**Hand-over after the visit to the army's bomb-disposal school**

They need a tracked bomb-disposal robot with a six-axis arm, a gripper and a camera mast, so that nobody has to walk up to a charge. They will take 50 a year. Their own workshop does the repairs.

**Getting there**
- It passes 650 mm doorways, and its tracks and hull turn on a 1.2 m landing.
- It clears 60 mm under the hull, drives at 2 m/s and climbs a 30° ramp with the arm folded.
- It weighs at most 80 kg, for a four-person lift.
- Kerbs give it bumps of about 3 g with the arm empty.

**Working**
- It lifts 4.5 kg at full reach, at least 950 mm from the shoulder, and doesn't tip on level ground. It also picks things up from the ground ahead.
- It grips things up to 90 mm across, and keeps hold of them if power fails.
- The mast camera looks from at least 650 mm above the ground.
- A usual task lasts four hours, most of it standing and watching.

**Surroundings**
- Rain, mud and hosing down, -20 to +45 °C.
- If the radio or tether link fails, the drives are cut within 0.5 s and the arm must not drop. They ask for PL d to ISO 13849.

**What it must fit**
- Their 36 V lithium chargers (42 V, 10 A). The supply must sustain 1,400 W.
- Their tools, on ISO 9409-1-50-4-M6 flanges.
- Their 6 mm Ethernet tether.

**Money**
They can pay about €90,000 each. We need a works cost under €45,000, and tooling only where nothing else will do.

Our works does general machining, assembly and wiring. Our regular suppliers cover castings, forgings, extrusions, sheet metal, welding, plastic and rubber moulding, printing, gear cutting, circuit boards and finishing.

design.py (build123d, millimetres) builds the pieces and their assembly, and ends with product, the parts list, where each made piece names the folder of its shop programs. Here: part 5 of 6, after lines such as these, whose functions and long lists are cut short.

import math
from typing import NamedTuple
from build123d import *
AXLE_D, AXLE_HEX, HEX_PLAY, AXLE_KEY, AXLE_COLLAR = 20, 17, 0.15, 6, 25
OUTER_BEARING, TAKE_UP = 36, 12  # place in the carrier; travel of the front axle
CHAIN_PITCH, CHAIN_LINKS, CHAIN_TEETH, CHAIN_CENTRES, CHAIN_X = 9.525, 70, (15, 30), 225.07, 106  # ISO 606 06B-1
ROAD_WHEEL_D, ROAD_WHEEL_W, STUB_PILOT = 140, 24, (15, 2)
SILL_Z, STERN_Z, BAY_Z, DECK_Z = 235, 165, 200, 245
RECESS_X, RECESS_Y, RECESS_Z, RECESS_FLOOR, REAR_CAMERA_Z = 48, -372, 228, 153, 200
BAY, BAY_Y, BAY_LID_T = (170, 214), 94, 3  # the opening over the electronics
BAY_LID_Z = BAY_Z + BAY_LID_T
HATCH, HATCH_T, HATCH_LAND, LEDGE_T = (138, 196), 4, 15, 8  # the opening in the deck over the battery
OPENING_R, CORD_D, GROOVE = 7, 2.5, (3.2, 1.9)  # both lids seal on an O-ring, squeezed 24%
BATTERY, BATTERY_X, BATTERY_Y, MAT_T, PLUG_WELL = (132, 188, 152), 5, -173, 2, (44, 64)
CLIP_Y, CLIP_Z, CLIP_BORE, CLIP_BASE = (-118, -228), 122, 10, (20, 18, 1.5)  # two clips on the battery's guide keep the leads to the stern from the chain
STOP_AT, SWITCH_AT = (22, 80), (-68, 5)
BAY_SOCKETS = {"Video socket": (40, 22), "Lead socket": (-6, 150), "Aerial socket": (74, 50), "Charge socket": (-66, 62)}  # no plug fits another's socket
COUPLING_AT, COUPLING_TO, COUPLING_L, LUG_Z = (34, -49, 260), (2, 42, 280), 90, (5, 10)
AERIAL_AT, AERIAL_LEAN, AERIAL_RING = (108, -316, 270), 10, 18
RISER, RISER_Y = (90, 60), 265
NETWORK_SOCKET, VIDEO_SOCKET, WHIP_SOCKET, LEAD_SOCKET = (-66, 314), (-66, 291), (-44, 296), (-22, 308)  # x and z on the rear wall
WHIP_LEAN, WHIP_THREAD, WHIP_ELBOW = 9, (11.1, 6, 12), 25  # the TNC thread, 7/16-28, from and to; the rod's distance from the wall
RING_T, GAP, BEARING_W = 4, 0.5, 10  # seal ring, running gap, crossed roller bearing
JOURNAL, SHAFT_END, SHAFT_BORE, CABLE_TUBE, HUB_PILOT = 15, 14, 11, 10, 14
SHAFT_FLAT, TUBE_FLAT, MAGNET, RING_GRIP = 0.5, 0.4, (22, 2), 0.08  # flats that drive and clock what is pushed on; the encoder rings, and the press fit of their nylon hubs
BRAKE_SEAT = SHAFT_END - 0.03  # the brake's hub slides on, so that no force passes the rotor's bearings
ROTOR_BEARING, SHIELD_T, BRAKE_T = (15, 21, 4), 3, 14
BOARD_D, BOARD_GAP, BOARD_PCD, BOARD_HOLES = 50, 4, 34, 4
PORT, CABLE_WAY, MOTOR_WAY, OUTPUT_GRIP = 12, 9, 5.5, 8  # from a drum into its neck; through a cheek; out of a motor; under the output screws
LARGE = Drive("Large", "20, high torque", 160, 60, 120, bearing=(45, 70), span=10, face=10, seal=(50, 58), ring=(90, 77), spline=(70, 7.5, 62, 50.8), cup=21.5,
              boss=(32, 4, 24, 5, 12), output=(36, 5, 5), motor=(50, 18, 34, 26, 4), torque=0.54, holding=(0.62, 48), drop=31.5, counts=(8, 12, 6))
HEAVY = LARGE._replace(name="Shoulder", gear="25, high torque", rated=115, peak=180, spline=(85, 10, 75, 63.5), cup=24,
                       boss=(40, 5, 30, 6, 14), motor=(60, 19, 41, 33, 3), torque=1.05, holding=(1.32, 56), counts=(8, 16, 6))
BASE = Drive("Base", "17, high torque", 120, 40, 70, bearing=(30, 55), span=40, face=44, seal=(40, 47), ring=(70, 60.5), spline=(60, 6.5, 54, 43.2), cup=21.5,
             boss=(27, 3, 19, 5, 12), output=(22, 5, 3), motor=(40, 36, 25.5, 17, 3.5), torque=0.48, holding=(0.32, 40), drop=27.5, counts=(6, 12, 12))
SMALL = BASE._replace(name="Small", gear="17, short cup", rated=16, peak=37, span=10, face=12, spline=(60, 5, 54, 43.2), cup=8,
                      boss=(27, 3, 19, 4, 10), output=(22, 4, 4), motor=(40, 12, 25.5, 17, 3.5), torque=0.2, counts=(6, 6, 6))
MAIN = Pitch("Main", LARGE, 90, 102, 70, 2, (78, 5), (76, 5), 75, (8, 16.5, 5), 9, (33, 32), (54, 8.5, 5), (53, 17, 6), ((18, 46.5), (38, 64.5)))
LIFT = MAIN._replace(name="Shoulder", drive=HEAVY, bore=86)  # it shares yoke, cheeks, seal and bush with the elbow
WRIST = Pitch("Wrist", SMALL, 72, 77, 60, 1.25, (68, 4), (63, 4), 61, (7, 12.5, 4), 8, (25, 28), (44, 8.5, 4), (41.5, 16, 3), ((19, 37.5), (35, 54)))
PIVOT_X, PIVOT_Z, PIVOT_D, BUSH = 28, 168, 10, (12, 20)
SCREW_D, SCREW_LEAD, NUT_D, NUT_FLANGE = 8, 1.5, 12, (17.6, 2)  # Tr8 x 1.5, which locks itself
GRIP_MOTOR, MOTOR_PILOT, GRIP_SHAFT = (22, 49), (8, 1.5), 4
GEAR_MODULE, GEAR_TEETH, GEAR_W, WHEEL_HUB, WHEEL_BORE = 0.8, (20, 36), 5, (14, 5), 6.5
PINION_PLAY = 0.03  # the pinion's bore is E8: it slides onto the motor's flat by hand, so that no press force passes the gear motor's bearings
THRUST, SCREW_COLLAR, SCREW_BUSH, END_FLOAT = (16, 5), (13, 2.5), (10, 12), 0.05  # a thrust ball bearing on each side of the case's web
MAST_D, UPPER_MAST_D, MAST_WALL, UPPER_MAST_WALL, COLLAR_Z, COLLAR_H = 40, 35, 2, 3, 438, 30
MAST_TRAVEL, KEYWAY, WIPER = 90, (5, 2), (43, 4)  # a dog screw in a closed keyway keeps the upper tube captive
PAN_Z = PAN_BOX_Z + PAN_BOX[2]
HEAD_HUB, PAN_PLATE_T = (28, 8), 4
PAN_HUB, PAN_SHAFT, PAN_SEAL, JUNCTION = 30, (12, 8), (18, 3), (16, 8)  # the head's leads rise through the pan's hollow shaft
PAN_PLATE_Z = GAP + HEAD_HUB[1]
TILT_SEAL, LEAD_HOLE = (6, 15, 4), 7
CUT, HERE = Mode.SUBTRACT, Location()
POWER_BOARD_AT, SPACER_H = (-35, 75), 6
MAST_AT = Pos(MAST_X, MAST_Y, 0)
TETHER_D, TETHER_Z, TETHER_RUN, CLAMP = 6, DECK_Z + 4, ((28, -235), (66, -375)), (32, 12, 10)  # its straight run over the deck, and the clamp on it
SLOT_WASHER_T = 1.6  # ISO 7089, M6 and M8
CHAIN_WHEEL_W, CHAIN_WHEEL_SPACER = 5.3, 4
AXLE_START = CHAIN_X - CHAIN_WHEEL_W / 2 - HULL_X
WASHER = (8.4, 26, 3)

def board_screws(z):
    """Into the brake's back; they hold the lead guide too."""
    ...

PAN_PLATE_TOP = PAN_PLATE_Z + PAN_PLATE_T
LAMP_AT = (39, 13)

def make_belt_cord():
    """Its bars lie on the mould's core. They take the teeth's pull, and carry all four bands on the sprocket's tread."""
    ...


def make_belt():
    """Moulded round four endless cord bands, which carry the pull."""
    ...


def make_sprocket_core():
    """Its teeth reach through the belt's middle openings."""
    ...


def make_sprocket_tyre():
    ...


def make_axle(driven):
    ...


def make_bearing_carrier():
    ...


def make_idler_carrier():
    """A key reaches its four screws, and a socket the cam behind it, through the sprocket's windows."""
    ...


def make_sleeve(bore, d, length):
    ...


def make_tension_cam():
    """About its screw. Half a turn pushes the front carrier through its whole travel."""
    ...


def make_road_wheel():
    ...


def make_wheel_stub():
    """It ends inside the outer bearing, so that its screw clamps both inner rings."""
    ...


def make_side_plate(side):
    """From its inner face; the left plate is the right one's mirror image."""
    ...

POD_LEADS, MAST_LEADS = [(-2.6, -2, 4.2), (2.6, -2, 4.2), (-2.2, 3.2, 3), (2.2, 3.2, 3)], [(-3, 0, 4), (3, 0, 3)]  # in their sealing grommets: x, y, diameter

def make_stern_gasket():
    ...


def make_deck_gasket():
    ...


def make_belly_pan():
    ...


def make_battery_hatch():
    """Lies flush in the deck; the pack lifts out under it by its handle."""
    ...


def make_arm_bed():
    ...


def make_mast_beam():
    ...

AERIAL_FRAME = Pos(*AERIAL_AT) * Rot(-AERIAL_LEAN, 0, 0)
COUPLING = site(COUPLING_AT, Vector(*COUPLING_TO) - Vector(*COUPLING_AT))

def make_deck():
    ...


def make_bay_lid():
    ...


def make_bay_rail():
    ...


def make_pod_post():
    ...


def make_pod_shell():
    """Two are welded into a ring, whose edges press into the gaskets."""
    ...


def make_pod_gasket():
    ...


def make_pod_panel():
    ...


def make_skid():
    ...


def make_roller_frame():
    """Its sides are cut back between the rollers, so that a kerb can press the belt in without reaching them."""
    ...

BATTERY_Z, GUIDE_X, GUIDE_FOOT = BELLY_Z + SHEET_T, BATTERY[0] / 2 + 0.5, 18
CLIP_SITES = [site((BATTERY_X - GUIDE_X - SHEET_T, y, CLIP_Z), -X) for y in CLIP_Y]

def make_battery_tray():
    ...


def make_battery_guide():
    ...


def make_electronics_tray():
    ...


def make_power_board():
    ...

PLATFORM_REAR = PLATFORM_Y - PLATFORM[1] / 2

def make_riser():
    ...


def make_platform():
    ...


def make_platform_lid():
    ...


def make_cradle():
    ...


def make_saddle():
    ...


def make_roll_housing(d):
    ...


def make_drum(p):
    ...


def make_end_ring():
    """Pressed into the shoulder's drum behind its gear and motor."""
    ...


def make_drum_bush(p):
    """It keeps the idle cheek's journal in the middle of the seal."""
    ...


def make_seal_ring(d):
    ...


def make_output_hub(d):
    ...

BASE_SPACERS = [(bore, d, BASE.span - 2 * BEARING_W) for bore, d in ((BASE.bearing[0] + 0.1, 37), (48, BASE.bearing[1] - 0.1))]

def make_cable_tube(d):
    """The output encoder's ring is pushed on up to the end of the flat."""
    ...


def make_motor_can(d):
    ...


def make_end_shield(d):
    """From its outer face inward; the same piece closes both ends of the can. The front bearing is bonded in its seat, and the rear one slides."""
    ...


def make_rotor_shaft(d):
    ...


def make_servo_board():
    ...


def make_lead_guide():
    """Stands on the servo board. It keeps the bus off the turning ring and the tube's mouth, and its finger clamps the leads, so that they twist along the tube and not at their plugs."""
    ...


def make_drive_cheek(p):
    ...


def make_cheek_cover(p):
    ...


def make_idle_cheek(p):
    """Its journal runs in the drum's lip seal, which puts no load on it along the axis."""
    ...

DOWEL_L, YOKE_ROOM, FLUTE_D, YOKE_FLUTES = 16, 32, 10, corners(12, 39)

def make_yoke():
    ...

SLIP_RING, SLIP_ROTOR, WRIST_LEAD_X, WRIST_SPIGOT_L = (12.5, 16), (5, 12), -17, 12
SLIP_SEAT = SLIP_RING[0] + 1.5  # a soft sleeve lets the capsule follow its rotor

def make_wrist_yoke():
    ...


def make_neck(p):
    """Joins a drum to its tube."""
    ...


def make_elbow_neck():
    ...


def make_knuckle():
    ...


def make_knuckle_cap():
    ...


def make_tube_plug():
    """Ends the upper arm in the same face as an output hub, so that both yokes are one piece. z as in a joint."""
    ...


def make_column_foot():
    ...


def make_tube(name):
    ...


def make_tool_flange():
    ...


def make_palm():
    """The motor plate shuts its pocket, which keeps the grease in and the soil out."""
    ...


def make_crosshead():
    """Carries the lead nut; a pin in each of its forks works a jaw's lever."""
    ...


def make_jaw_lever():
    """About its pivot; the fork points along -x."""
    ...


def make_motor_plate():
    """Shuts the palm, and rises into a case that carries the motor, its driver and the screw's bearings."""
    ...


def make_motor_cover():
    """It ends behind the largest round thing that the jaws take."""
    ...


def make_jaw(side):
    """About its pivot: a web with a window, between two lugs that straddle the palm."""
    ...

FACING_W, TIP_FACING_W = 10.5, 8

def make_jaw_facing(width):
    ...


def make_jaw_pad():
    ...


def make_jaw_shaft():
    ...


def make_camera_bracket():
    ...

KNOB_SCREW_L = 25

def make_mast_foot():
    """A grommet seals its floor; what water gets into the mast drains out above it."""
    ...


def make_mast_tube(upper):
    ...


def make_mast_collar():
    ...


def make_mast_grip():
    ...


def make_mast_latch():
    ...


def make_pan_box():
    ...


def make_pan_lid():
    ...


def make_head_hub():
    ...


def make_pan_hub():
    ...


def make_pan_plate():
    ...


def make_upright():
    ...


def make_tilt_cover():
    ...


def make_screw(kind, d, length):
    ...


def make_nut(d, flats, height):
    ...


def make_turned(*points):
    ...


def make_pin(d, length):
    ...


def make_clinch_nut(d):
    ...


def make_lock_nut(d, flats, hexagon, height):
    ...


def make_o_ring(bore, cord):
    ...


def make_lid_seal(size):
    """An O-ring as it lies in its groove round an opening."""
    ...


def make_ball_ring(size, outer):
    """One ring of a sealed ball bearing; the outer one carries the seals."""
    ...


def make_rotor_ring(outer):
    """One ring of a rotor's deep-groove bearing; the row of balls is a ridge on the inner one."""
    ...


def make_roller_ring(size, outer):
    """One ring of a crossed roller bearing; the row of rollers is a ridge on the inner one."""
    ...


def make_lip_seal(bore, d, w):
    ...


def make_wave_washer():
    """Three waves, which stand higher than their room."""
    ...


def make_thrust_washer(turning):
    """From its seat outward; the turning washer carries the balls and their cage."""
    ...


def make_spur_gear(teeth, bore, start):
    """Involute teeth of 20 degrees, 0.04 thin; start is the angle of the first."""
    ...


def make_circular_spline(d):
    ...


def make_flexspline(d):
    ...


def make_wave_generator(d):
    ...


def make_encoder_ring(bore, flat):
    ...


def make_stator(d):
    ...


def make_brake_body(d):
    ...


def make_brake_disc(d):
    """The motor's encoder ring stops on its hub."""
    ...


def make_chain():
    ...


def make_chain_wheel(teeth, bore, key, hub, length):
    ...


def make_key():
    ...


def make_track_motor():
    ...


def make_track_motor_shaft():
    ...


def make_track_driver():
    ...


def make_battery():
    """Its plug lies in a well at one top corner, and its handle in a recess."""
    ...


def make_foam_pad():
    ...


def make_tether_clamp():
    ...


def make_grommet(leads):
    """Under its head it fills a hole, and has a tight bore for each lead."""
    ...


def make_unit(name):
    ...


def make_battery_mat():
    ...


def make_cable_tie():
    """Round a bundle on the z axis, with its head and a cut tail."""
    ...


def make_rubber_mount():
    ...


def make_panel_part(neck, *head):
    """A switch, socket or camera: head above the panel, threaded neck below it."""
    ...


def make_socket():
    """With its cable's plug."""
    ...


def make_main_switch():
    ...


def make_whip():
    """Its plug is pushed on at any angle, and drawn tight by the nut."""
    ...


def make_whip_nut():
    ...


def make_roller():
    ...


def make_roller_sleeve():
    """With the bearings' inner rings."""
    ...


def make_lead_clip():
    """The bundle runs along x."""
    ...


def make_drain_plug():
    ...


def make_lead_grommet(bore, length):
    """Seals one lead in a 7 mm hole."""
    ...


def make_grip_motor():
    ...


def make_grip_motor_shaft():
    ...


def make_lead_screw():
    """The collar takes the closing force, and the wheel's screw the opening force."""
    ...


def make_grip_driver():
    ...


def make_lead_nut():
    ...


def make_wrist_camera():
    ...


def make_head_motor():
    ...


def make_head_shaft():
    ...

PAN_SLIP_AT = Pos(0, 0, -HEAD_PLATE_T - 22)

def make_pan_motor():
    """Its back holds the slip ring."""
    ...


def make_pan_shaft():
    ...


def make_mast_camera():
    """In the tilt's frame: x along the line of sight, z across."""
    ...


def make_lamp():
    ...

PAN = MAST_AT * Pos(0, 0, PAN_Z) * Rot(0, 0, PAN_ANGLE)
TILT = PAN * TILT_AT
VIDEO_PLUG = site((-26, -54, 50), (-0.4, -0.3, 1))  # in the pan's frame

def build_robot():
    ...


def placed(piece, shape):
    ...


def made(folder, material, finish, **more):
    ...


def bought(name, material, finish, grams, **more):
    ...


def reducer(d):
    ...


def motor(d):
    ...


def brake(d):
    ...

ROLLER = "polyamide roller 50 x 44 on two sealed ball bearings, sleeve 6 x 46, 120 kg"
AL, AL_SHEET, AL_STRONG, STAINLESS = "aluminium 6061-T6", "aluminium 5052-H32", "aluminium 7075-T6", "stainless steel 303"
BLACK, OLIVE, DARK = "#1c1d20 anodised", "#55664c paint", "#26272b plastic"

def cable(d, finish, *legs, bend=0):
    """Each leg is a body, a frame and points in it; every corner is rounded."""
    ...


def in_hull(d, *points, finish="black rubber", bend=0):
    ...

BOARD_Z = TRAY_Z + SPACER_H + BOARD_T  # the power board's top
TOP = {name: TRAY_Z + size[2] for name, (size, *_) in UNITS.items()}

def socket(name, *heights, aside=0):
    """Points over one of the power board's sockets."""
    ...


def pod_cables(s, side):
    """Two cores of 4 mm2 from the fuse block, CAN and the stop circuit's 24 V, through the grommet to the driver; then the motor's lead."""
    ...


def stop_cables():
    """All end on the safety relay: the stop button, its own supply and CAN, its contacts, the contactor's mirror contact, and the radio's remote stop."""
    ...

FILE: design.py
def hull_cables():
    (sx, sy), under, fuses = SWITCH_AT, BAY_LID_Z - 9, TOP["Fuse block"]
    video, lead, aerial, charge = BAY_SOCKETS.values()
    px, py, pz = BATTERY_X - BATTERY[0] / 2, BATTERY_Y + BATTERY[1] / 2 - PLUG_WELL[0], BATTERY_Z + MAT_T + BATTERY[2] - PLUG_WELL[1] + 10  # the pack's plug
    astern = lambda x, z: [(CLIP_SITES[0].position.X - CLIP_BASE[2] - CLIP_BORE / 2 + x, y, CLIP_Z + z) for y in (40, -282)]  # through both clips
    to_platform = lambda x, y, at: [(x, y, at[1]), (at[0], y, at[1]), (at[0], PLATFORM_REAR + 9, at[1])]
    behind_camera = lambda x: [(x, RECESS_Y + 40, REAR_CAMERA_Z), (x, RECESS_Y + 14, REAR_CAMERA_Z)]
    return [
        in_hull(7, (px + 8, py, pz), (px + 8, -45, pz), (sx + 4, sy - 10, pz), finish="red plastic"),
        in_hull(7, (px + 22, py, pz), (px + 22, 3, pz), (px + 22, 3, fuses), finish="black plastic"),
        in_hull(7, (sx + 11, sy + 2, pz), (-22, sy + 2, pz), (-22, sy + 2, fuses), finish="red plastic"),
        *[in_hull(7, (x, 20, fuses), (x, 20, 165), (x + 38, 50, 165), (x + 38, 50, TOP["Contactor"]), finish="red plastic") for x in (14, 30)],
        in_hull(4, (px + 34, py, pz), (px + 34, -20, pz), (-45, 30, 160), (*charge, 160), (*charge, under), finish="red plastic"),
        in_hull(5, (-8, 8, fuses), (-8, 8, 138), *socket("supply", 138, BOARD_Z), finish="red plastic"),
        in_hull(5, (60, 74, TOP["Contactor"]), (60, 74, 152), *socket("switched", 152, BOARD_Z), finish="red plastic"),
        in_hull(6, (44, 6, fuses), (44, 6, 176), (86, 100, 176), (86, 240, 176), (86, 240, TOP["Shunt regulator"]), finish="red plastic"),
        *stop_cables(),
        in_hull(3, (40, 66, 122), *socket("coil", 122, BOARD_Z), finish="yellow plastic"),
        in_hull(3, (40, 36, 126), *socket("discharge", 126, BOARD_Z), finish="red plastic"),
        in_hull(3, *socket("computer", BOARD_Z, 120), (-71, 145, 120)),
        in_hull(3, *socket("video", BOARD_Z, 118), (20, 126, 110)),
        in_hull(3, *socket("radio", BOARD_Z, 140), (32, 172, 140), (32, 172, TOP["Radio"])),
        in_hull(3, (5, 200, 104), (20, 200, 104), finish="blue plastic"),
        in_hull(3, (-8, 145, 118), (-8, 132, 118), (20, 132, 104), finish="blue plastic"),
        *pod_cables(1, "right"), *pod_cables(-1, "left"),
        in_hull(3, (75, 170, TOP["Radio"]), (75, 170, 170), (*aerial, 178), (*aerial, under)),
        in_hull(3, (40, 208, TOP["Radio"]), (40, 208, 160), (8, RISER_Y, 160), *to_platform(8, RISER_Y, WHIP_SOCKET)),
        in_hull(3, (40, 110, TOP["Video switch"]), (40, 110, 168), (*video, 178), (*video, under), finish="blue plastic"),
        in_hull(4, (52, 148, TOP["Video switch"]), (52, 148, 144), (4, 220, 144), (4, RISER_Y + 7, 144), *to_platform(4, RISER_Y + 7, NETWORK_SOCKET), finish="blue plastic"),
        in_hull(3, (*lead, TOP["Computer"]), (*lead, under)),
        in_hull(3, (-6, RISER_Y - RISER[1] / 2 + 9, 250), (-2, RISER_Y - 4, 250), *to_platform(-2, RISER_Y - 4, LEAD_SOCKET)),
        in_hull(3, (28, 110, TOP["Video switch"]), (28, 110, 140), (-56, 84, 130), *astern(2.2, -1.9), *behind_camera(0)),
        in_hull(2, *socket("mast", BOARD_Z, 126, aside=4), *astern(2.2, 2), *behind_camera(-5), finish="red plastic"),
        cable(4, "black rubber", ("hull", HERE, *socket("mast", BOARD_Z, 121), *astern(-1.9, -1.6)), up_the_mast(0, 160)),
        cable(3, "black rubber", ("hull", HERE, (70, 110, TOP["Video switch"]), (70, 110, 150), (-62, 96, 134), *astern(-1.2, 2.6)), up_the_mast(1, 166)),
    ]


def up_the_mast(lead, z):
    """Through the foot's grommet to the back of the pan's slip ring."""
    x, y, _ = MAST_LEADS[lead]
    return "hull", MAST_AT, (x, y, z), (x, y, PAN_Z + PAN_SLIP_AT.position.Z - SLIP_RING[1])


def outside_cables():
    rear, plug = PLATFORM_REAR - 26, BAY_LID_Z + 26
    video, lead, aerial, _ = BAY_SOCKETS.values()
    return [
        cable(TETHER_D, "white plastic", ("hull", HERE, *[(NETWORK_SOCKET[0], y, NETWORK_SOCKET[1]) for y in (rear, rear - 40)]), ("hull", COUPLING, (0, 0, COUPLING_L + 40), (0, 0, COUPLING_L)), bend=150),
        cable(TETHER_D, "white plastic", ("hull", COUPLING, (0, 0, 0), (0, 0, -22)),
              ("hull", HERE, (30, -130, TETHER_Z), *[(*p, TETHER_Z) for p in TETHER_RUN], (82, -455, 205), (78, -515, 125), (94, -630, 20), (106, -746, 3), (121, -870, 3)), bend=150),
        in_hull(5, (VIDEO_SOCKET[0], rear, VIDEO_SOCKET[1]), (VIDEO_SOCKET[0], rear - 14, VIDEO_SOCKET[1]), (-50, 150, 290), (*video, plug + 22), (*video, plug), finish="#b4c8dc plastic", bend=25),
        in_hull(4, (-6, RISER_Y - RISER[1] / 2 - 26, 250), (*lead, 250), (*lead, plug), bend=22),
        cable(5, "#3c3f42 plastic", ("hull", AERIAL_FRAME, (0, 15, 6), (0, 35, 3)), ("hull", HERE, (104, -237, DECK_Z + 4), (90, -145, 278), (80, -60, 266), (*aerial, 250), (*aerial, plug)), bend=90),
    ]


TIES = slice(3, 5)  # two places on the tilt motor's lead


def head_cables():
    """From the junction, and all turning with the head: the tilt motor, video in two lengths, the lamp and the camera. Then the pan's own leads."""
    out, z, back = -JUNCTION[0] / 2, PAN_PLATE_TOP + JUNCTION[1] / 2, PAN_SLIP_AT.position.Z
    return [
        cable(4, "black rubber", ("pan", PAN, (-4.5, out + 1.4, z), (-10, -38, z)), ("pan", TILT, (-52, -40, -17), (-40, -28, -17), (-10.5, -28, -17))),
        cable(3, "black rubber", ("pan", PAN, (0, out, z), (0, -40, z), (-4, -54, 24)), ("pan", PAN * VIDEO_PLUG, (0, 0, -14), (0, 0, 0))),
        cable(2, "black rubber", ("pan", PAN * VIDEO_PLUG, (0, 0, 33), (0, 0, 45)), ("tilt", TILT, (-74, 14, 10), (-74, -24, 16), (-57, -24, 22), (-57, 6, 22), (-44, 6, 22)), bend=8),
        cable(4, "black rubber", ("pan", PAN, (4.5, out + 1.4, z), (8, -32, z), (28, -49, 7), (70, -30, 4), (68, 0, 8), (66, 24, 20), (66, 24, 48), (LAMP_AT[0], 24, 48), (LAMP_AT[0], 24, PAN_PLATE_TOP + 22)), bend=30),
        cable(2, "black rubber", ("pan", PAN, (LAMP_AT[0], LAMP_AT[1] - 21, PAN_PLATE_TOP + 11), (LAMP_AT[0], -56, 32)), ("tilt", TILT, (-60, -6, 46), (-44, -6, 46)), bend=12),
        cable(2.5, "grey plastic", ("pan", PAN, (0, 0, back + SLIP_ROTOR[1]), (0, 0, PAN_PLATE_Z))),
        cable(2, "black rubber", ("hull", MAST_AT * Pos(0, 0, PAN_Z), (0, -3, back - SLIP_RING[1]), (0, -3, back - SLIP_RING[1] - 8), (0, -17, back - SLIP_RING[1] - 8), (0, -17, back))),
    ]


if __name__ == "__main__":
    ORDER, WHEELS = build_robot()
    assembly = Compound(children=[
        *placed("Belt", make_belt()),  # Belt
        *placed("Belt cord", make_belt_cord()),  # Belt cord
        *placed("Sprocket core", make_sprocket_core()),  # Sprocket core
        *placed("Sprocket tyre", make_sprocket_tyre()),  # Sprocket tyre
        *placed("Drive axle", make_axle(True)),  # Drive axle
        *placed("Idler axle", make_axle(False)),  # Idler axle
        *placed("Axle spacer", make_sleeve(AXLE_D + 0.2, 25, OUTER_BEARING - 12)),  # Axle spacer
        *placed("Chain wheel spacer", make_sleeve(AXLE_D + 0.2, 25, CHAIN_WHEEL_SPACER)),  # Chain wheel spacer
        *placed("Wheel spacer", make_sleeve(15.2, 20, ROAD_WHEEL_W - 18)),  # Wheel spacer
        *placed("Road wheel", make_road_wheel()),  # Road wheel
        *placed("Wheel stub", make_wheel_stub()),  # Wheel stub
        *placed("Bearing carrier", make_bearing_carrier()),  # Bearing carrier
        *placed("Idler carrier", make_idler_carrier()),  # Idler carrier
        *placed("Tension cam", make_tension_cam()),  # Tension cam
        *placed("Arm bed", make_arm_bed()),  # Arm bed
        *placed("Mast beam", make_mast_beam()),  # Mast beam
        *placed("Pod post", make_pod_post()),  # Pod post
        *placed("Pod panel", make_pod_panel()),  # Pod panel
        *placed("Riser", make_riser()),  # Riser
        *placed("Platform", make_platform()),  # Platform
        *placed("Platform lid", make_platform_lid()),  # Platform lid
        *placed("Cradle", make_cradle()),  # Cradle
        *placed("Column foot", make_column_foot()),  # Column foot
        *placed("Tube plug", make_tube_plug()),  # Tube plug
        *placed("Wrist yoke", make_wrist_yoke()),  # Wrist yoke
        *placed("Knuckle cap", make_knuckle_cap()),  # Knuckle cap
        *placed("Tool flange", make_tool_flange()),  # Tool flange
        *placed("Palm", make_palm()),  # Palm
        *placed("Battery hatch", make_battery_hatch()),  # Battery hatch
        *placed("Mast foot", make_mast_foot()),  # Mast foot
        *placed("Mast collar", make_mast_collar()),  # Mast collar
        *placed("Pan box", make_pan_box()),  # Pan box
        *placed("Pan lid", make_pan_lid()),  # Pan lid
        *placed("Head hub", make_head_hub()),  # Head hub
        *placed("Pan hub", make_pan_hub()),  # Pan hub
        *placed("Pan plate", make_pan_plate()),  # Pan plate
        *placed("Upright", make_upright()),  # Upright
        *placed("Knuckle", make_knuckle()),  # Knuckle
        *placed("Elbow neck", make_elbow_neck()),  # Elbow neck
        *placed("Yoke", make_yoke()),  # Yoke
        *placed("Motor plate", make_motor_plate()),  # Motor plate
        *placed("Jaw facing", make_jaw_facing(FACING_W)),  # Jaw facing
        *placed("Tip facing", make_jaw_facing(TIP_FACING_W)),  # Tip facing
        *placed("Right side plate", make_side_plate(1)),  # Right side plate
        *placed("Left side plate", make_side_plate(-1)),  # Left side plate
        *placed("Belly pan", make_belly_pan()),  # Belly pan
        *placed("Bay lid", make_bay_lid()),  # Bay lid
        *placed("Bay rail", make_bay_rail()),  # Bay rail
        *placed("Pod shell", make_pod_shell()),  # Pod shell
        *placed("Pod gasket", make_pod_gasket()),  # Pod gasket
        *placed("Stern gasket", make_stern_gasket()),  # Stern gasket
        *placed("Deck gasket", make_deck_gasket()),  # Deck gasket
        *placed("Battery tray", make_battery_tray()),  # Battery tray
        *placed("Battery guide", make_battery_guide()),  # Battery guide
        *placed("Electronics tray", make_electronics_tray()),  # Electronics tray
        *placed("Deck", make_deck()),  # Deck
        *placed("Saddle", make_saddle()),  # Saddle
        *placed("Motor cover", make_motor_cover()),  # Motor cover
        *placed("Camera bracket", make_camera_bracket()),  # Camera bracket
        *placed("Mast latch", make_mast_latch()),  # Mast latch
        *placed("Tilt cover", make_tilt_cover()),  # Tilt cover
        *placed("Jaw pad", make_jaw_pad()),  # Jaw pad
        *placed("Skid", make_skid()),  # Skid
        *placed("Roller frame", make_roller_frame()),  # Roller frame
        *placed("Mast grip", make_mast_grip()),  # Mast grip
        *placed("Power board", make_power_board()),  # Power board
        *placed("Servo board", make_servo_board()),  # Servo board
        *placed("Lead guide", make_lead_guide()),  # Lead guide
        *placed("Base housing", make_roll_housing(BASE)),  # Base housing
        *placed("Roll housing", make_roll_housing(SMALL)),  # Roll housing
        *placed("Shoulder drum", make_drum(LIFT)),  # Shoulder drum
        *placed("Shoulder end ring", make_end_ring()),  # Shoulder end ring
        *placed("Main drum", make_drum(MAIN)),  # Main drum
        *placed("Main drum bush", make_drum_bush(MAIN)),  # Main drum bush
        *placed("Main drive cheek", make_drive_cheek(MAIN)),  # Main drive cheek
        *placed("Main idle cheek", make_idle_cheek(MAIN)),  # Main idle cheek
        *placed("Main cheek cover", make_cheek_cover(MAIN)),  # Main cheek cover
        *placed("Wrist drum", make_drum(WRIST)),  # Wrist drum
        *placed("Wrist drum bush", make_drum_bush(WRIST)),  # Wrist drum bush
        *placed("Wrist drive cheek", make_drive_cheek(WRIST)),  # Wrist drive cheek
        *placed("Wrist idle cheek", make_idle_cheek(WRIST)),  # Wrist idle cheek
        *placed("Wrist cheek cover", make_cheek_cover(WRIST)),  # Wrist cheek cover
        *placed("Shoulder neck", make_neck(LIFT)),  # Shoulder neck
        *placed("Wrist neck", make_neck(WRIST)),  # Wrist neck
        *placed("Column", make_tube("Column")),  # Column
        *placed("Upper arm tube", make_tube("Upper arm tube")),  # Upper arm tube
        *placed("Forearm tube", make_tube("Forearm tube")),  # Forearm tube
        *placed("Wrist barrel", make_tube("Wrist barrel")),  # Wrist barrel
        *placed("Right jaw", make_jaw(1)),  # Right jaw
        *placed("Left jaw", make_jaw(-1)),  # Left jaw
        *placed("Jaw shaft", make_jaw_shaft()),  # Jaw shaft
        *placed("Crosshead", make_crosshead()),  # Crosshead
        *placed("Jaw lever", make_jaw_lever()),  # Jaw lever
        *placed("Lower mast", make_mast_tube(False)),  # Lower mast
        *placed("Upper mast", make_mast_tube(True)),  # Upper mast
        *placed("Large output hub", make_output_hub(LARGE)),  # Large output hub
        *placed("Large end shield", make_end_shield(LARGE)),  # Large end shield
        *placed("Large output bearing outer ring", make_roller_ring(LARGE.bearing, True)),  # Large output bearing outer ring
        *placed("Large output bearing inner ring", make_roller_ring(LARGE.bearing, False)),  # Large output bearing inner ring
        *placed("Large lip seal", make_lip_seal(*LARGE.seal, RING_T - 0.2)),  # Large lip seal
        *placed("Small output hub", make_output_hub(SMALL)),  # Small output hub
        *placed("Small end shield", make_end_shield(SMALL)),  # Small end shield
        *placed("Small output bearing outer ring", make_roller_ring(SMALL.bearing, True)),  # Small output bearing outer ring
        *placed("Small output bearing inner ring", make_roller_ring(SMALL.bearing, False)),  # Small output bearing inner ring
        *placed("Small lip seal", make_lip_seal(*SMALL.seal, RING_T - 0.2)),  # Small lip seal
        *placed("Shoulder output hub", make_output_hub(HEAVY)),  # Shoulder output hub
        *placed("Shoulder end shield", make_end_shield(HEAVY)),  # Shoulder end shield
        *placed("Shoulder cable tube", make_cable_tube(HEAVY)),  # Shoulder cable tube
        *placed("Shoulder motor can", make_motor_can(HEAVY)),  # Shoulder motor can
        *placed("Shoulder rotor shaft", make_rotor_shaft(HEAVY)),  # Shoulder rotor shaft
        *placed("Shoulder circular spline", make_circular_spline(HEAVY)),  # Shoulder circular spline
        *placed("Shoulder flexspline", make_flexspline(HEAVY)),  # Shoulder flexspline
        *placed("Shoulder wave generator", make_wave_generator(HEAVY)),  # Shoulder wave generator
        *placed("Shoulder stator", make_stator(HEAVY)),  # Shoulder stator
        *placed("Shoulder rotor", make_sleeve(HEAVY.motor[3], HEAVY.motor[2] - 1, HEAVY.motor[1])),  # Shoulder rotor
        *placed("Large seal ring", make_seal_ring(LARGE)),  # Large seal ring
        *placed("Large cable tube", make_cable_tube(LARGE)),  # Large cable tube
        *placed("Large motor can", make_motor_can(LARGE)),  # Large motor can

        *placed("Large rotor shaft", make_rotor_shaft(LARGE)),  # Large rotor shaft
        *placed("Large circular spline", make_circular_spline(LARGE)),  # Large circular spline
        *placed("Large flexspline", make_flexspline(LARGE)),  # Large flexspline
        *placed("Large wave generator", make_wave_generator(LARGE)),  # Large wave generator
        *placed("Large stator", make_stator(LARGE)),  # Large stator
        *placed("Large rotor", make_sleeve(LARGE.motor[3], LARGE.motor[2] - 1, LARGE.motor[1])),  # Large rotor
        *placed("Base output hub", make_output_hub(BASE)),  # Base output hub
        *placed("Base inner spacer", make_sleeve(*BASE_SPACERS[0])),  # Base inner spacer
        *placed("Base outer spacer", make_sleeve(*BASE_SPACERS[1])),  # Base outer spacer
        *placed("Base seal ring", make_seal_ring(BASE)),  # Base seal ring
        *placed("Base cable tube", make_cable_tube(BASE)),  # Base cable tube
        *placed("Base motor can", make_motor_can(BASE)),  # Base motor can
        *placed("Base rotor shaft", make_rotor_shaft(BASE)),  # Base rotor shaft
        *placed("Base circular spline", make_circular_spline(BASE)),  # Base circular spline
        *placed("Base flexspline", make_flexspline(BASE)),  # Base flexspline
        *placed("Base wave generator", make_wave_generator(BASE)),  # Base wave generator
        *placed("Base stator", make_stator(BASE)),  # Base stator
        *placed("Base rotor", make_sleeve(BASE.motor[3], BASE.motor[2] - 1, BASE.motor[1])),  # Base rotor
        *placed("Small seal ring", make_seal_ring(SMALL)),  # Small seal ring
        *placed("Small cable tube", make_cable_tube(SMALL)),  # Small cable tube
        *placed("Small motor can", make_motor_can(SMALL)),  # Small motor can
        *placed("Small rotor shaft", make_rotor_shaft(SMALL)),  # Small rotor shaft
        *placed("Small circular spline", make_circular_spline(SMALL)),  # Small circular spline
        *placed("Small flexspline", make_flexspline(SMALL)),  # Small flexspline
        *placed("Small wave generator", make_wave_generator(SMALL)),  # Small wave generator
        *placed("Small stator", make_stator(SMALL)),  # Small stator
        *placed("Small rotor", make_sleeve(SMALL.motor[3], SMALL.motor[2] - 1, SMALL.motor[1])),  # Small rotor
        *placed("Bearing 6004 outer ring", make_ball_ring((20, 42, 12), True)),  # Bearing 6004 outer ring
        *placed("Bearing 6004 inner ring", make_ball_ring((20, 42, 12), False)),  # Bearing 6004 inner ring
        *placed("Bearing 6002 outer ring", make_ball_ring((15, 32, 9), True)),  # Bearing 6002 outer ring
        *placed("Bearing 6002 inner ring", make_ball_ring((15, 32, 9), False)),  # Bearing 6002 inner ring
        *placed("Roller", make_roller()),  # Roller
        *placed("Roller sleeve", make_roller_sleeve()),  # Roller sleeve
        *placed("Rotor bearing outer ring", make_rotor_ring(True)),  # Rotor bearing outer ring
        *placed("Rotor bearing inner ring", make_rotor_ring(False)),  # Rotor bearing inner ring
        *placed("Wave washer", make_wave_washer()),  # Wave washer
        *placed("Brake", make_brake_body(HEAVY)),  # Brake
        *placed("Brake disc", make_brake_disc(HEAVY)),  # Brake disc
        *placed("Medium brake", make_brake_body(LARGE)),  # Medium brake
        *placed("Medium brake disc", make_brake_disc(LARGE)),  # Medium brake disc
        *placed("Light brake", make_brake_body(SMALL)),  # Light brake
        *placed("Light brake disc", make_brake_disc(SMALL)),  # Light brake disc
        *placed("Motor encoder ring", make_encoder_ring(BRAKE_SEAT - RING_GRIP, SHAFT_FLAT - 0.02)),  # Motor encoder ring
        *placed("Output encoder ring", make_encoder_ring(CABLE_TUBE - RING_GRIP, TUBE_FLAT)),  # Output encoder ring
        *placed("Short spacer", make_sleeve(2.7, 5, BOARD_GAP)),  # Short spacer
        *placed("Long spacer", make_sleeve(3.2, 6, SPACER_H)),  # Long spacer
        *placed("Axle seal", make_lip_seal(AXLE_COLLAR, 42, 7)),  # Axle seal
        *placed("Key", make_key()),  # Key
        *placed("End washer", make_sleeve(*WASHER)),  # End washer
        *placed("Lock nut M4", make_lock_nut(4, 7, 3.2, 5)),  # Lock nut M4
        *placed("Lock nut M6", make_lock_nut(6, 10, 5.2, 7)),  # Lock nut M6
        *placed("Washer M5", make_sleeve(5.3, 10, 1)),  # Washer M5
        *placed("Washer M6", make_sleeve(6.4, 12, SLOT_WASHER_T)),  # Washer M6
        *placed("Washer M8", make_sleeve(8.4, 16, SLOT_WASHER_T)),  # Washer M8
        *placed("Clinch nut M3", make_clinch_nut(3)),  # Clinch nut M3
        *placed("Clinch nut M4", make_clinch_nut(4)),  # Clinch nut M4
        *placed("Clinch stud M4x15", make_turned((0, 0), (4, 0), (4, 15, -0.5), (0, 15))),  # Clinch stud M4x15
        *placed("Aerial seal", make_o_ring(AERIAL_RING, CORD_D)),  # Aerial seal
        *placed("Main drum seal", make_lip_seal(MAIN.journal, *MAIN.seal)),  # Main drum seal
        *placed("Wrist drum seal", make_lip_seal(WRIST.journal, *WRIST.seal)),  # Wrist drum seal
        *placed("Hatch seal", make_lid_seal(HATCH)),  # Hatch seal
        *placed("Bay seal", make_lid_seal(BAY)),  # Bay seal
        *placed("Motor lead sleeve", make_sleeve(4, MOTOR_WAY + 0.2, 2.5)),  # Motor lead sleeve
        *placed("Cable sleeve 7", make_sleeve(5, 7.3, 10)),  # Cable sleeve 7
        *placed("Cable sleeve 9", make_sleeve(8, CABLE_WAY + 0.2, 10)),  # Cable sleeve 9
        *placed("Cable sleeve 10", make_sleeve(8, 10.3, 12)),  # Cable sleeve 10
        *placed("Cable sleeve 14", make_sleeve(9, 14.3, 9)),  # Cable sleeve 14
        *placed("Spring pin 12x12", make_sleeve(10, PORT, 12)),  # Spring pin 12x12
        *placed("Pull dowel 6x20", make_turned((0, 0), (6, 0, -0.6), (6, 20), (4, 20), (4, 14), (0, 14))),  # Pull dowel 6x20
        *placed("Battery mat", make_battery_mat()),  # Battery mat
        *placed("Foam pad", make_foam_pad()),  # Foam pad
        *placed("Pod grommet", make_grommet(POD_LEADS)),  # Pod grommet
        *placed("Mast grommet", make_grommet(MAST_LEADS)),  # Mast grommet
        *placed("Tilt grommet", make_lead_grommet(4, 2.5)),  # Tilt grommet
        *placed("Camera grommet", make_lead_grommet(1.5, 8)),  # Camera grommet
        *placed("Tether clamp", make_tether_clamp()),  # Tether clamp
        *placed("Lead clip", make_lead_clip()),  # Lead clip
        *placed("Drain plug", make_drain_plug()),  # Drain plug
        *placed("Chain", make_chain()),  # Chain
        *placed("Small chain wheel", make_chain_wheel(CHAIN_TEETH[0], 15, 5, 34, 20)),  # Small chain wheel
        *placed("Large chain wheel", make_chain_wheel(CHAIN_TEETH[1], AXLE_D, AXLE_KEY, 40, -AXLE_START - CHAIN_WHEEL_SPACER)),  # Large chain wheel
        *placed("Track motor", make_track_motor()),  # Track motor
        *placed("Track motor shaft", make_track_motor_shaft()),  # Track motor shaft
        *placed("Track driver", make_track_driver()),  # Track driver
        *placed("Battery", make_battery()),  # Battery
        *placed("Computer", make_unit("Computer")),  # Computer
        *placed("Radio", make_unit("Radio")),  # Radio
        *placed("Video switch", make_unit("Video switch")),  # Video switch
        *placed("Contactor", make_unit("Contactor")),  # Contactor
        *placed("Safety relay", make_unit("Safety relay")),  # Safety relay
        *placed("Shunt regulator", make_unit("Shunt regulator")),  # Shunt regulator
        *placed("Rubber mount", make_rubber_mount()),  # Rubber mount
        *placed("Fuse block", make_unit("Fuse block")),  # Fuse block
        *placed("Stop button", make_panel_part((22, 44), (29, 0), (29, 8), (20, 8), (20, 16), (30, 16), (30, 27, 5), (0, 27))),  # Stop button
        *placed("Main switch", make_main_switch()),  # Main switch
        *placed("Lead socket", make_socket()),  # Lead socket
        *placed("Network socket", make_socket()),  # Network socket
        *placed("Video socket", make_socket()),  # Video socket
        *placed("Aerial socket", make_socket()),  # Aerial socket
        *placed("Charge socket", make_panel_part((12, 9), (16, 0), (16, 4), (13, 4), (13, 6), (15, 6), (15, 14, -1), (0, 14))),  # Charge socket
        *placed("Panel nut M12", make_nut(12, 17, 4)),  # Panel nut M12
        *placed("Panel nut M20", make_nut(20, 24, 4)),  # Panel nut M20
        *placed("Panel nut M22", make_nut(22, 27, 4)),  # Panel nut M22
        *placed("Rear camera", make_panel_part((20, 14), (27, 0), (27, 8, -2), (14, 8), (12, 6), (0, 6))),  # Rear camera
        *placed("Aerial base", make_panel_part((12, 16), (30, 0), (30, 120, -1), (0, 120))),  # Aerial base
        *placed("Aerial radome", make_turned((0, 120), (26, 120), (26, 352), (0, 352))),  # Aerial radome
        *placed("Aerial cap", make_turned((0, 352), (30, 352), (30, 381, 3), (0, 381))),  # Aerial cap
        *placed("Whip", make_whip()),  # Whip
        *placed("Whip nut", make_whip_nut()),  # Whip nut
        *placed("Whip socket", make_panel_part((12, 9), (16, 0), (16, 4), (WHIP_THREAD[0], 4), (WHIP_THREAD[0], WHIP_THREAD[2]), (0, WHIP_THREAD[2]))),  # Whip socket
        *placed("Strap stud", make_turned((0, -12), (6, -12, -0.6), (6, 0), (10, 0), (10, 6), (7, 8), (7, 13), (12, 15), (12, 19, -1), (0, 19))),  # Strap stud
        *placed("Insert M3", make_turned((3, -4), (4, -4), (4, 0), (3, 0))),  # Insert M3
        *placed("Insert M4", make_turned((4, -6), (5, -6), (5, 0), (4, 0))),  # Insert M4
        *placed("Yoke plug", make_turned((0, 0), (YOKE_ROOM + 0.6, 0), (YOKE_ROOM + 0.6, 3, -0.5), (0, 3))),  # Yoke plug
        *placed("Dowel 3x10", make_pin(3, 10)),  # Dowel 3x10
        *placed("Dowel 3x16", make_pin(3, 16)),  # Dowel 3x16
        *placed("Dowel 4x10", make_pin(4, 10)),  # Dowel 4x10
        *placed("Dowel 5x10", make_pin(5, 10)),  # Dowel 5x10
        *placed("Dowel 6x10", make_pin(6, 10)),  # Dowel 6x10
        *placed("Dowel 6x16", make_pin(6, 16)),  # Dowel 6x16
        *placed("Dowel 6x18", make_pin(6, 18)),  # Dowel 6x18
        *placed("Spring pin 3x14", make_sleeve(1.8, 3, 14)),  # Spring pin 3x14
        *placed("Spring pin 3x24", make_sleeve(1.8, 3, 24)),  # Spring pin 3x24
        *placed("Slip ring", make_turned((0, -SLIP_RING[1]), (SLIP_RING[0], -SLIP_RING[1]), (SLIP_RING[0], 0), (SLIP_ROTOR[0] + 0.1, 0), (SLIP_ROTOR[0] + 0.1, -8), (0, -8))),  # Slip ring
        *placed("Slip ring rotor", make_turned((0, -7.8), (SLIP_ROTOR[0], -7.8), SLIP_ROTOR, (0, SLIP_ROTOR[1]))),  # Slip ring rotor
        *placed("Slip ring seat", make_sleeve(SLIP_RING[0] - 0.3, SLIP_SEAT + 0.2, 8)),  # Slip ring seat
        *placed("Slip ring driver", make_turned((SLIP_ROTOR[0] - 0.2, 0), (CABLE_TUBE - 1.7, 0), (CABLE_TUBE - 1.7, 8, -0.5), (SLIP_ROTOR[0] - 0.2, 8))),  # Slip ring driver
        *placed("Jaw bush", make_turned((PIVOT_D + 0.05, 1 - BUSH[1]), (BUSH[0] + 0.03, 1 - BUSH[1]), (BUSH[0] + 0.03, 0), (18, 0), (18, 0.9), (PIVOT_D + 0.05, 0.9))),  # Jaw bush
        *placed("Gripper motor", make_grip_motor()),  # Gripper motor
        *placed("Gripper motor shaft", make_grip_motor_shaft()),  # Gripper motor shaft
        *placed("Gripper driver", make_grip_driver()),  # Gripper driver
        *placed("Gripper pinion", make_spur_gear(GEAR_TEETH[0], GRIP_SHAFT + PINION_PLAY, 180 / GEAR_TEETH[0])),  # Gripper pinion
        *placed("Gripper wheel", make_spur_gear(GEAR_TEETH[1], WHEEL_BORE, 0)),  # Gripper wheel
        *placed("Screw bush", make_sleeve(SCREW_D + 0.02, SCREW_BUSH[0] + 0.03, SCREW_BUSH[1])),  # Screw bush
        *placed("Thrust bearing seat washer", make_thrust_washer(False)),  # Thrust bearing seat washer
        *placed("Thrust bearing shaft washer", make_thrust_washer(True)),  # Thrust bearing shaft washer
        *placed("Lead screw", make_lead_screw()),  # Lead screw
        *placed("Lead nut", make_lead_nut()),  # Lead nut
        *placed("Wrist camera", make_wrist_camera()),  # Wrist camera
        *placed("Head motor", make_head_motor()),  # Head motor
        *placed("Head motor shaft", make_head_shaft()),  # Head motor shaft
        *placed("Pan motor", make_pan_motor()),  # Pan motor
        *placed("Pan motor shaft", make_pan_shaft()),  # Pan motor shaft
        *placed("Pan seal", make_lip_seal(PAN_SHAFT[0], *PAN_SEAL)),  # Pan seal
        *placed("Tilt seal", make_lip_seal(*TILT_SEAL)),  # Tilt seal
        *placed("Head junction", make_panel_part((PAN_SHAFT[1], PAN_PLATE_T), (JUNCTION[0], 0), (*JUNCTION, -1), (0, JUNCTION[1]))),  # Head junction
        *placed("Mast camera", make_mast_camera()),  # Mast camera
        *placed("Lamp", make_lamp()),  # Lamp
        *placed("Mast knob", make_turned((0, -KNOB_SCREW_L), (6, -KNOB_SCREW_L, -0.6), (6, 0), (12, 0), (12, 9), (21, 11), (21, 21, 3), (0, 21))),  # Mast knob
        *placed("Mast wiper", make_turned((UPPER_MAST_D + 1, 0), (WIPER[0] + 0.3, 0), (WIPER[0] + 0.3, WIPER[1]), (UPPER_MAST_D - 0.8, WIPER[1]), (UPPER_MAST_D - 0.8, 1.5))),  # Mast wiper
        *placed("Dog screw", make_turned((0, -10), (4, -10), (4, -6), (6, -6, -0.4), (6, 0), (3, 0), (3, -2.5), (0, -2.5))),  # Dog screw
        *placed("Tether coupling", make_turned((0, 0), (12, 0), (12, LUG_Z[1]), (20, LUG_Z[1]), (20, 30), (32, 30, -2), (32, 48), (11, COUPLING_L), (0, COUPLING_L))),  # Tether coupling
        *placed("Cable tie", make_cable_tie()),  # Cable tie
        *placed("Video plug", make_turned((0, 0), (7, 0), (10, 6), (10, 26), (8, 26), (8, 33), (0, 33))),  # Video plug
        *placed("Button screw M3x6", make_screw("button", 3, 6)),  # Button screw M3x6
        *placed("Button screw M4x6", make_screw("button", 4, 6)),  # Button screw M4x6
        *placed("Button screw M4x8", make_screw("button", 4, 8)),  # Button screw M4x8
        *placed("Button screw M4x10", make_screw("button", 4, 10)),  # Button screw M4x10
        *placed("Button screw M4x12", make_screw("button", 4, 12)),  # Button screw M4x12
        *placed("Button screw M4x14", make_screw("button", 4, 14)),  # Button screw M4x14
        *placed("Button screw M5x12", make_screw("button", 5, 12)),  # Button screw M5x12
        *placed("Button screw M5x14", make_screw("button", 5, 14)),  # Button screw M5x14
        *placed("Button screw M6x25", make_screw("button", 6, 25)),  # Button screw M6x25
        *placed("Button screw M8x20", make_screw("button", 8, 20)),  # Button screw M8x20
        *placed("Button screw M8x40", make_screw("button", 8, 40)),  # Button screw M8x40
        *placed("Cap screw M2.5x12", make_screw("cap", 2.5, 12)),  # Cap screw M2.5x12
        *placed("Cap screw M2.5x14", make_screw("cap", 2.5, 14)),  # Cap screw M2.5x14
        *placed("Cap screw M3x8", make_screw("cap", 3, 8)),  # Cap screw M3x8
        *placed("Cap screw M3x12", make_screw("cap", 3, 12)),  # Cap screw M3x12
        *placed("Cap screw M3x16", make_screw("cap", 3, 16)),  # Cap screw M3x16
        *placed("Cap screw M4x10", make_screw("cap", 4, 10)),  # Cap screw M4x10
        *placed("Cap screw M4x12", make_screw("cap", 4, 12)),  # Cap screw M4x12
        *placed("Cap screw M4x16", make_screw("cap", 4, 16)),  # Cap screw M4x16
        *placed("Cap screw M4x20", make_screw("cap", 4, 20)),  # Cap screw M4x20
        *placed("Cap screw M4x25", make_screw("cap", 4, 25)),  # Cap screw M4x25
        *placed("Cap screw M4x45", make_screw("cap", 4, 45)),  # Cap screw M4x45
        *placed("Cap screw M5x12", make_screw("cap", 5, 12)),  # Cap screw M5x12
        *placed("Cap screw M5x14", make_screw("cap", 5, 14)),  # Cap screw M5x14
        *placed("Cap screw M5x16", make_screw("cap", 5, 16)),  # Cap screw M5x16
        *placed("Cap screw M5x25", make_screw("cap", 5, 25)),  # Cap screw M5x25
        *placed("Cap screw M5x30", make_screw("cap", 5, 30)),  # Cap screw M5x30
        *placed("Cap screw M6x14", make_screw("cap", 6, 14)),  # Cap screw M6x14
        *placed("Cap screw M6x20", make_screw("cap", 6, 20)),  # Cap screw M6x20
        *placed("Cap screw M6x25", make_screw("cap", 6, 25)),  # Cap screw M6x25
        *placed("Cap screw M6x30", make_screw("cap", 6, 30)),  # Cap screw M6x30
        *placed("Cap screw M6x60", make_screw("cap", 6, 60)),  # Cap screw M6x60
        *placed("Cap screw M8x20", make_screw("cap", 8, 20)),  # Cap screw M8x20
        *placed("Cap screw M8x22", make_screw("cap", 8, 22)),  # Cap screw M8x22
        *placed("Cap screw M8x25", make_screw("cap", 8, 25)),  # Cap screw M8x25
        *placed("Countersunk screw M3x6", make_screw("flat", 3, 6)),  # Countersunk screw M3x6
        *placed("Countersunk screw M3x8", make_screw("flat", 3, 8)),  # Countersunk screw M3x8
        *placed("Countersunk screw M3x10", make_screw("flat", 3, 10)),  # Countersunk screw M3x10
        *placed("Countersunk screw M3x12", make_screw("flat", 3, 12)),  # Countersunk screw M3x12
        *placed("Countersunk screw M4x10", make_screw("flat", 4, 10)),  # Countersunk screw M4x10
        *placed("Countersunk screw M4x14", make_screw("flat", 4, 14)),  # Countersunk screw M4x14
        *placed("Countersunk screw M4x16", make_screw("flat", 4, 16)),  # Countersunk screw M4x16
        *placed("Countersunk screw M5x16", make_screw("flat", 5, 16)),  # Countersunk screw M5x16
        *placed("Set screw M4x4", make_screw("set", 4, 4)),  # Set screw M4x4
        *placed("Set screw M4x8", make_screw("set", 4, 8)),  # Set screw M4x8
        *placed("Set screw M4x10", make_screw("set", 4, 10)),  # Set screw M4x10
        *placed("Set screw M5x6", make_screw("set", 5, 6)),  # Set screw M5x6
        *placed("Set screw M5x8", make_screw("set", 5, 8)),  # Set screw M5x8
        *placed("Set screw M5x10", make_screw("set", 5, 10)),  # Set screw M5x10
        *placed("Set screw M6x6", make_screw("set", 6, 6)),  # Set screw M6x6
    ])

    product = {
        "name": "Tracked bomb-disposal robot",
        "yearly": 50,
        "pieces": {
            "Belt": made("belt", "rubber NR", "#2a2c30 rubber"),
            "Belt cord": bought("endless carcass, 1960 long, dipped for rubber: four aramid cord bands 12 x 1.2, 48 kN, on 98 glass-fibre bars 3 x 3.3 x 98", "aramid and glass fibre", "black plastic", 330),
            "Sprocket core": made("sprocket_core", AL, BLACK),
            "Sprocket tyre": made("sprocket_tyre", "rubber NR", "black rubber"),
            "Drive axle": made("drive_axle", STAINLESS, "stainless steel"),
            "Idler axle": made("idler_axle", STAINLESS, "stainless steel"),
            "Axle spacer": made("axle_spacer", AL, "aluminium"),
            "Chain wheel spacer": made("chain_wheel_spacer", AL, "aluminium"),
            "Wheel spacer": made("wheel_spacer", AL, "aluminium"),
            "Road wheel": made("road_wheel", "acetal (POM)", "black plastic"),
            "Wheel stub": made("wheel_stub", STAINLESS, "stainless steel"),
            "Bearing carrier": made("bearing_carrier", AL, BLACK),
            "Idler carrier": made("idler_carrier", AL, BLACK),
            "Tension cam": made("tension_cam", AL, BLACK),
            "Arm bed": made("arm_bed", AL, BLACK),
            "Mast beam": made("mast_beam", AL, BLACK),
            "Pod post": made("pod_post", AL, BLACK),
            "Pod panel": made("pod_panel", AL, BLACK),
            "Riser": made("riser", AL, BLACK),
            "Platform": made("platform", AL, BLACK),
            "Platform lid": made("platform_lid", AL, BLACK),
            "Cradle": made("cradle", AL, BLACK),
            "Column foot": made("column_foot", AL, BLACK),
            "Tube plug": made("tube_plug", AL, BLACK),
            "Wrist yoke": made("wrist_yoke", AL, BLACK),
            "Knuckle cap": made("knuckle_cap", AL, BLACK),
            "Tool flange": made("tool_flange", AL, BLACK),
            "Palm": made("palm", AL, BLACK),
            "Battery hatch": made("battery_hatch", AL, BLACK),
            "Mast foot": made("mast_foot", AL, BLACK),
            "Mast collar": made("mast_collar", AL, BLACK),
            "Pan box": made("pan_box", AL, BLACK),
            "Pan lid": made("pan_lid", AL, BLACK),
            "Head hub": made("head_hub", AL, BLACK),
            "Pan hub": made("pan_hub", AL, BLACK),
            "Pan plate": made("pan_plate", AL, BLACK),
            "Upright": made("upright", AL, BLACK),
            "Knuckle": made("knuckle", AL, BLACK),
            "Elbow neck": made("elbow_neck", AL, BLACK),
            "Yoke": made("yoke", AL_STRONG, BLACK),
            "Motor plate": made("motor_plate", AL_STRONG, BLACK),
            "Jaw facing": made("jaw_facing", "rubber NBR", "black rubber"),
            "Tip facing": made("tip_facing", "rubber NBR", "black rubber"),
            "Right side plate": made("right_side_plate", AL, BLACK),
            "Left side plate": made("left_side_plate", AL, BLACK),
            "Belly pan": made("belly_pan", AL_SHEET, BLACK),
            "Bay lid": made("bay_lid", AL_SHEET, BLACK),
            "Bay rail": made("bay_rail", AL_SHEET, BLACK),
            "Pod shell": made("pod_shell", AL_SHEET, BLACK),
            "Pod gasket": made("pod_gasket", "rubber EPDM", "black rubber"),
            "Stern gasket": made("stern_gasket", "rubber EPDM", "black rubber"),
            "Deck gasket": made("deck_gasket", "rubber EPDM", "black rubber"),
            "Battery tray": made("battery_tray", AL_SHEET, "aluminium"),
            "Battery guide": made("battery_guide", AL_SHEET, "aluminium"),
            "Electronics tray": made("electronics_tray", AL_SHEET, "aluminium"),
            "Deck": made("deck", "PA12", DARK),
            "Saddle": made("saddle", "PA12", DARK),
            "Motor cover": made("motor_cover", AL, BLACK),
            "Camera bracket": made("camera_bracket", "PA12", DARK),
            "Mast latch": made("mast_latch", "PA12", DARK),
            "Tilt cover": made("tilt_cover", "PA12", DARK),
            "Jaw pad": made("jaw_pad", "PA12", DARK),
            "Skid": made("skid", "acetal (POM)", "black plastic"),
            "Roller frame": made("roller_frame", AL_SHEET, BLACK),
            "Mast grip": made("mast_grip", "PA12", DARK),
            "Power board": made("power_board", "FR4", "green"),
            "Servo board": made("servo_board", "FR4", "green"),
            "Lead guide": made("lead_guide", "PA12", DARK),
            "Base housing": made("base_housing", AL, BLACK),
            "Roll housing": made("roll_housing", AL, BLACK),
            "Shoulder drum": made("shoulder_drum", AL_STRONG, BLACK),
            "Shoulder end ring": made("shoulder_end_ring", AL, BLACK),
            "Main drum": made("main_drum", AL, BLACK),
            "Main drum bush": made("main_drum_bush", "acetal (POM)", "black plastic"),
            "Main drive cheek": made("main_drive_cheek", AL_STRONG, BLACK),
            "Main idle cheek": made("main_idle_cheek", AL, BLACK),
            "Main cheek cover": made("main_cheek_cover", AL_SHEET, BLACK),
            "Wrist drum": made("wrist_drum", AL, BLACK),
            "Wrist drum bush": made("wrist_drum_bush", "acetal (POM)", "black plastic"),
            "Wrist drive cheek": made("wrist_drive_cheek", AL_STRONG, BLACK),
            "Wrist idle cheek": made("wrist_idle_cheek", AL, BLACK),
            "Wrist cheek cover": made("wrist_cheek_cover", AL_SHEET, BLACK),
            "Shoulder neck": made("shoulder_neck", AL, BLACK),
            "Wrist neck": made("wrist_neck", AL, BLACK),
            "Column": made("column", AL, OLIVE),
            "Upper arm tube": made("upper_arm_tube", AL, OLIVE),
            "Forearm tube": made("forearm_tube", AL, OLIVE),
            "Wrist barrel": made("wrist_barrel", AL, BLACK),
            "Right jaw": made("right_jaw", AL, BLACK),
            "Left jaw": made("left_jaw", AL, BLACK),
            "Jaw shaft": made("jaw_shaft", "stainless steel 420", "stainless steel"),
            "Crosshead": made("crosshead", "steel C45", "blackened steel"),
            "Jaw lever": made("jaw_lever", "steel C45", "blackened steel"),
            "Lower mast": made("lower_mast", AL, BLACK),
            "Upper mast": made("upper_mast", AL, BLACK),
            "Large output hub": made("large_output_hub", AL_STRONG, "aluminium"),
            "Large end shield": made("large_end_shield", AL, "aluminium"),
            "Large output bearing outer ring": bought("crossed roller bearing 45 x 70 x 10, split outer ring, 11.3 kN", "bearing steel", "ground steel", 98),
            "Large output bearing inner ring": bought("crossed roller bearing 45 x 70 x 10, split outer ring, 11.3 kN", "bearing steel", "ground steel", 72),
            "Large lip seal": bought("rotary shaft seal 50 x 58 x 4, type G, nbr", "rubber NBR", "black rubber", 4),
            "Small output hub": made("small_output_hub", AL_STRONG, "aluminium"),
            "Small end shield": made("small_end_shield", AL, "aluminium"),
            "Small output bearing outer ring": bought("crossed roller bearing 30 x 55 x 10, split outer ring, 8.36 kN", "bearing steel", "ground steel", 70),
            "Small output bearing inner ring": bought("crossed roller bearing 30 x 55 x 10, split outer ring, 8.36 kN", "bearing steel", "ground steel", 50),
            "Small lip seal": bought("rotary shaft seal 40 x 47 x 4, type G, nbr", "rubber NBR", "black rubber", 4),
            "Shoulder output hub": made("shoulder_output_hub", AL_STRONG, "aluminium"),
            "Shoulder end shield": made("shoulder_end_shield", AL, "aluminium"),
            "Shoulder cable tube": made("shoulder_cable_tube", "phenolic laminate", "brown plastic"),
            "Shoulder motor can": made("shoulder_motor_can", AL, "aluminium"),
            "Shoulder rotor shaft": made("shoulder_rotor_shaft", "steel C45", "bright steel"),
            "Shoulder circular spline": bought(reducer(HEAVY), "cast iron", "grey steel", 170),
            "Shoulder flexspline": bought(reducer(HEAVY), "alloy steel", "bright steel", 85),
            "Shoulder wave generator": bought(reducer(HEAVY), "bearing steel", "bright steel", 170),
            "Shoulder stator": bought(motor(HEAVY), "laminated silicon steel and potted copper", "copper", 215),
            "Shoulder rotor": bought(motor(HEAVY), "steel ring with neodymium magnets", "nickel", 60),
            "Large seal ring": made("large_seal_ring", AL, BLACK),
            "Large cable tube": made("large_cable_tube", "phenolic laminate", "brown plastic"),
            "Large motor can": made("large_motor_can", AL, "aluminium"),
            "Large rotor shaft": made("large_rotor_shaft", "steel C45", "bright steel"),
            "Large circular spline": bought(reducer(LARGE), "cast iron", "grey steel", 100),
            "Large flexspline": bought(reducer(LARGE), "alloy steel", "bright steel", 56),
            "Large wave generator": bought(reducer(LARGE), "bearing steel", "bright steel", 74),
            "Large stator": bought(motor(LARGE), "laminated silicon steel and potted copper", "copper", 140),
            "Large rotor": bought(motor(LARGE), "steel ring with neodymium magnets", "nickel", 60),
            "Base output hub": made("base_output_hub", AL_STRONG, "aluminium"),
            "Base inner spacer": made("base_inner_spacer", AL, "aluminium"),
            "Base outer spacer": made("base_outer_spacer", AL, "aluminium"),
            "Base seal ring": made("base_seal_ring", AL, BLACK),
            "Base cable tube": made("base_cable_tube", "phenolic laminate", "brown plastic"),
            "Base motor can": made("base_motor_can", AL, "aluminium"),
            "Base rotor shaft": made("base_rotor_shaft", "steel C45", "bright steel"),
            "Base circular spline": bought(reducer(BASE), "cast iron", "grey steel", 62),
            "Base flexspline": bought(reducer(BASE), "alloy steel", "bright steel", 30),
            "Base wave generator": bought(reducer(BASE), "bearing steel", "bright steel", 42),
            "Base stator": bought(motor(BASE), "laminated silicon steel and potted copper", "copper", 185),
            "Base rotor": bought(motor(BASE), "steel ring with neodymium magnets", "nickel", 80),
            "Small seal ring": made("small_seal_ring", AL, BLACK),
            "Small cable tube": made("small_cable_tube", "phenolic laminate", "brown plastic"),
            "Small motor can": made("small_motor_can", AL, "aluminium"),
            "Small rotor shaft": made("small_rotor_shaft", "steel C45", "bright steel"),
            "Small circular spline": bought(reducer(SMALL), "cast iron", "grey steel", 48),
            "Small flexspline": bought(reducer(SMALL), "alloy steel", "bright steel", 17),
            "Small wave generator": bought(reducer(SMALL), "bearing steel", "bright steel", 32),
            "Small stator": bought(motor(SMALL), "laminated silicon steel and potted copper", "copper", 75),
            "Small rotor": bought(motor(SMALL), "steel ring with neodymium magnets", "nickel", 28),
            "Bearing 6004 outer ring": {"bought": "BEARING 6004"},
            "Bearing 6004 inner ring": {"bought": "BEARING 6004"},
            "Bearing 6002 outer ring": {"bought": "BEARING 6002"},
            "Bearing 6002 inner ring": {"bought": "BEARING 6002"},
            "Roller": bought(ROLLER, "PA6", "black plastic", 95),
            "Roller sleeve": bought(ROLLER, "steel", "zinc steel", 19),
            "Rotor bearing outer ring": bought("thin section ball bearing 6702-2RS, 15 x 21 x 4", "bearing steel", "ground steel", 2.2),
            "Rotor bearing inner ring": bought("thin section ball bearing 6702-2RS, 15 x 21 x 4", "bearing steel", "ground steel", 1.3),
            "Wave washer": bought("wave spring washer for a 21 mm bearing seat, 18 x 20.7 x 0.2, 12 N at 0.8 high", "spring steel", "blackened steel", 0.13, flexible=True),
            "Brake": bought(brake(HEAVY), "mild steel S235", "zinc steel", 195, threads=board_screws(BRAKE_T).threads()),
            "Brake disc": bought(brake(HEAVY), "steel hub, disc with linings", "black linings", 22),
            "Medium brake": bought(brake(LARGE), "mild steel S235", "zinc steel", 140, threads=board_screws(BRAKE_T).threads()),
            "Medium brake disc": bought(brake(LARGE), "steel hub, disc with linings", "black linings", 18),
            "Light brake": bought(brake(SMALL), "mild steel S235", "zinc steel", 90, threads=board_screws(BRAKE_T).threads()),
            "Light brake disc": bought(brake(SMALL), "steel hub, disc with linings", "black linings", 14),
            "Motor encoder ring": bought("push-on magnetic encoder ring 22 x 14 x 2, D bore, 16 poles", "bonded ferrite on a nylon hub", "black plastic", 2),
            "Output encoder ring": bought("push-on magnetic encoder ring 22 x 10 x 2, D bore, two poles, absolute", "bonded ferrite on a nylon hub", "black plastic", 3),
            "Short spacer": bought("spacer sleeve M2.5 x 4", "brass", "brass", 0.5),
            "Long spacer": bought("spacer sleeve M3 x 6", "brass", "brass", 1),
            "Axle seal": bought("rotary shaft seal 25 x 42 x 7, type AS, nbr", "rubber NBR", "black rubber", 12),
            "Key": bought("parallel key DIN 6885 A 6 x 6 x 18", "steel C45", "bright steel", 5),
            "End washer": bought("heavy washer 8.4 x 26 x 3", "stainless steel 304", "blackened steel", 11),
            "Lock nut M4": {"bought": "ISO10511 M4"},
            "Lock nut M6": {"bought": "ISO7040 M6"},
            "Washer M5": {"bought": "ISO7089 M5"},
            "Washer M6": {"bought": "ISO7089 M6"},
            "Washer M8": {"bought": "ISO7089 M8", "finish": "blackened steel"},
            "Clinch nut M3": {"bought": "CLINCH M3"},
            "Clinch nut M4": {"bought": "CLINCH M4"},
            "Clinch stud M4x15": {"bought": "STUD M4x15"},
            "Aerial seal": {"bought": "ORING 18x2.5"},
            "Main drum seal": bought("rotary shaft seal 70 x 78 x 5, type G, nbr", "rubber NBR", "black rubber", 7),
            "Wrist drum seal": bought("rotary shaft seal 60 x 68 x 4, type G, nbr", "rubber NBR", "black rubber", 5),
            "Hatch seal": bought("O-ring, cord 2.5, 678 long, nbr", "rubber NBR", "black rubber", 4),
            "Bay seal": bought("O-ring, cord 2.5, 778 long, nbr", "rubber NBR", "black rubber", 5),
            "Motor lead sleeve": bought("rubber cable sleeve for a 5.5 mm hole, bore 4, 2.5 long", "rubber EPDM", "black rubber", 0.1),
            "Cable sleeve 7": bought("rubber cable sleeve for a 7 mm hole, bore 5, 10 long", "rubber EPDM", "black rubber", 0.2),
            "Cable sleeve 9": bought("rubber cable sleeve for a 9 mm hole, bore 8, 10 long", "rubber EPDM", "black rubber", 0.2),
            "Cable sleeve 10": bought("rubber cable sleeve for a 10 mm hole, bore 8, 12 long", "rubber EPDM", "black rubber", 0.5),
            "Cable sleeve 14": bought("rubber cable sleeve for a 14 mm hole, bore 9, 9 long", "rubber EPDM", "black rubber", 1.0),
            "Spring pin 12x12": bought("light spring pin ISO 13337 12 x 12", "spring steel", "blackened steel", 3),
            "Pull dowel 6x20": bought("dowel with extraction thread ISO 8735 6 x 20", "hardened steel", "blackened steel", 4),
            "Battery mat": bought("self-adhesive rubber sheet 2 mm, 122 x 182", "rubber EPDM", "black rubber", 50),
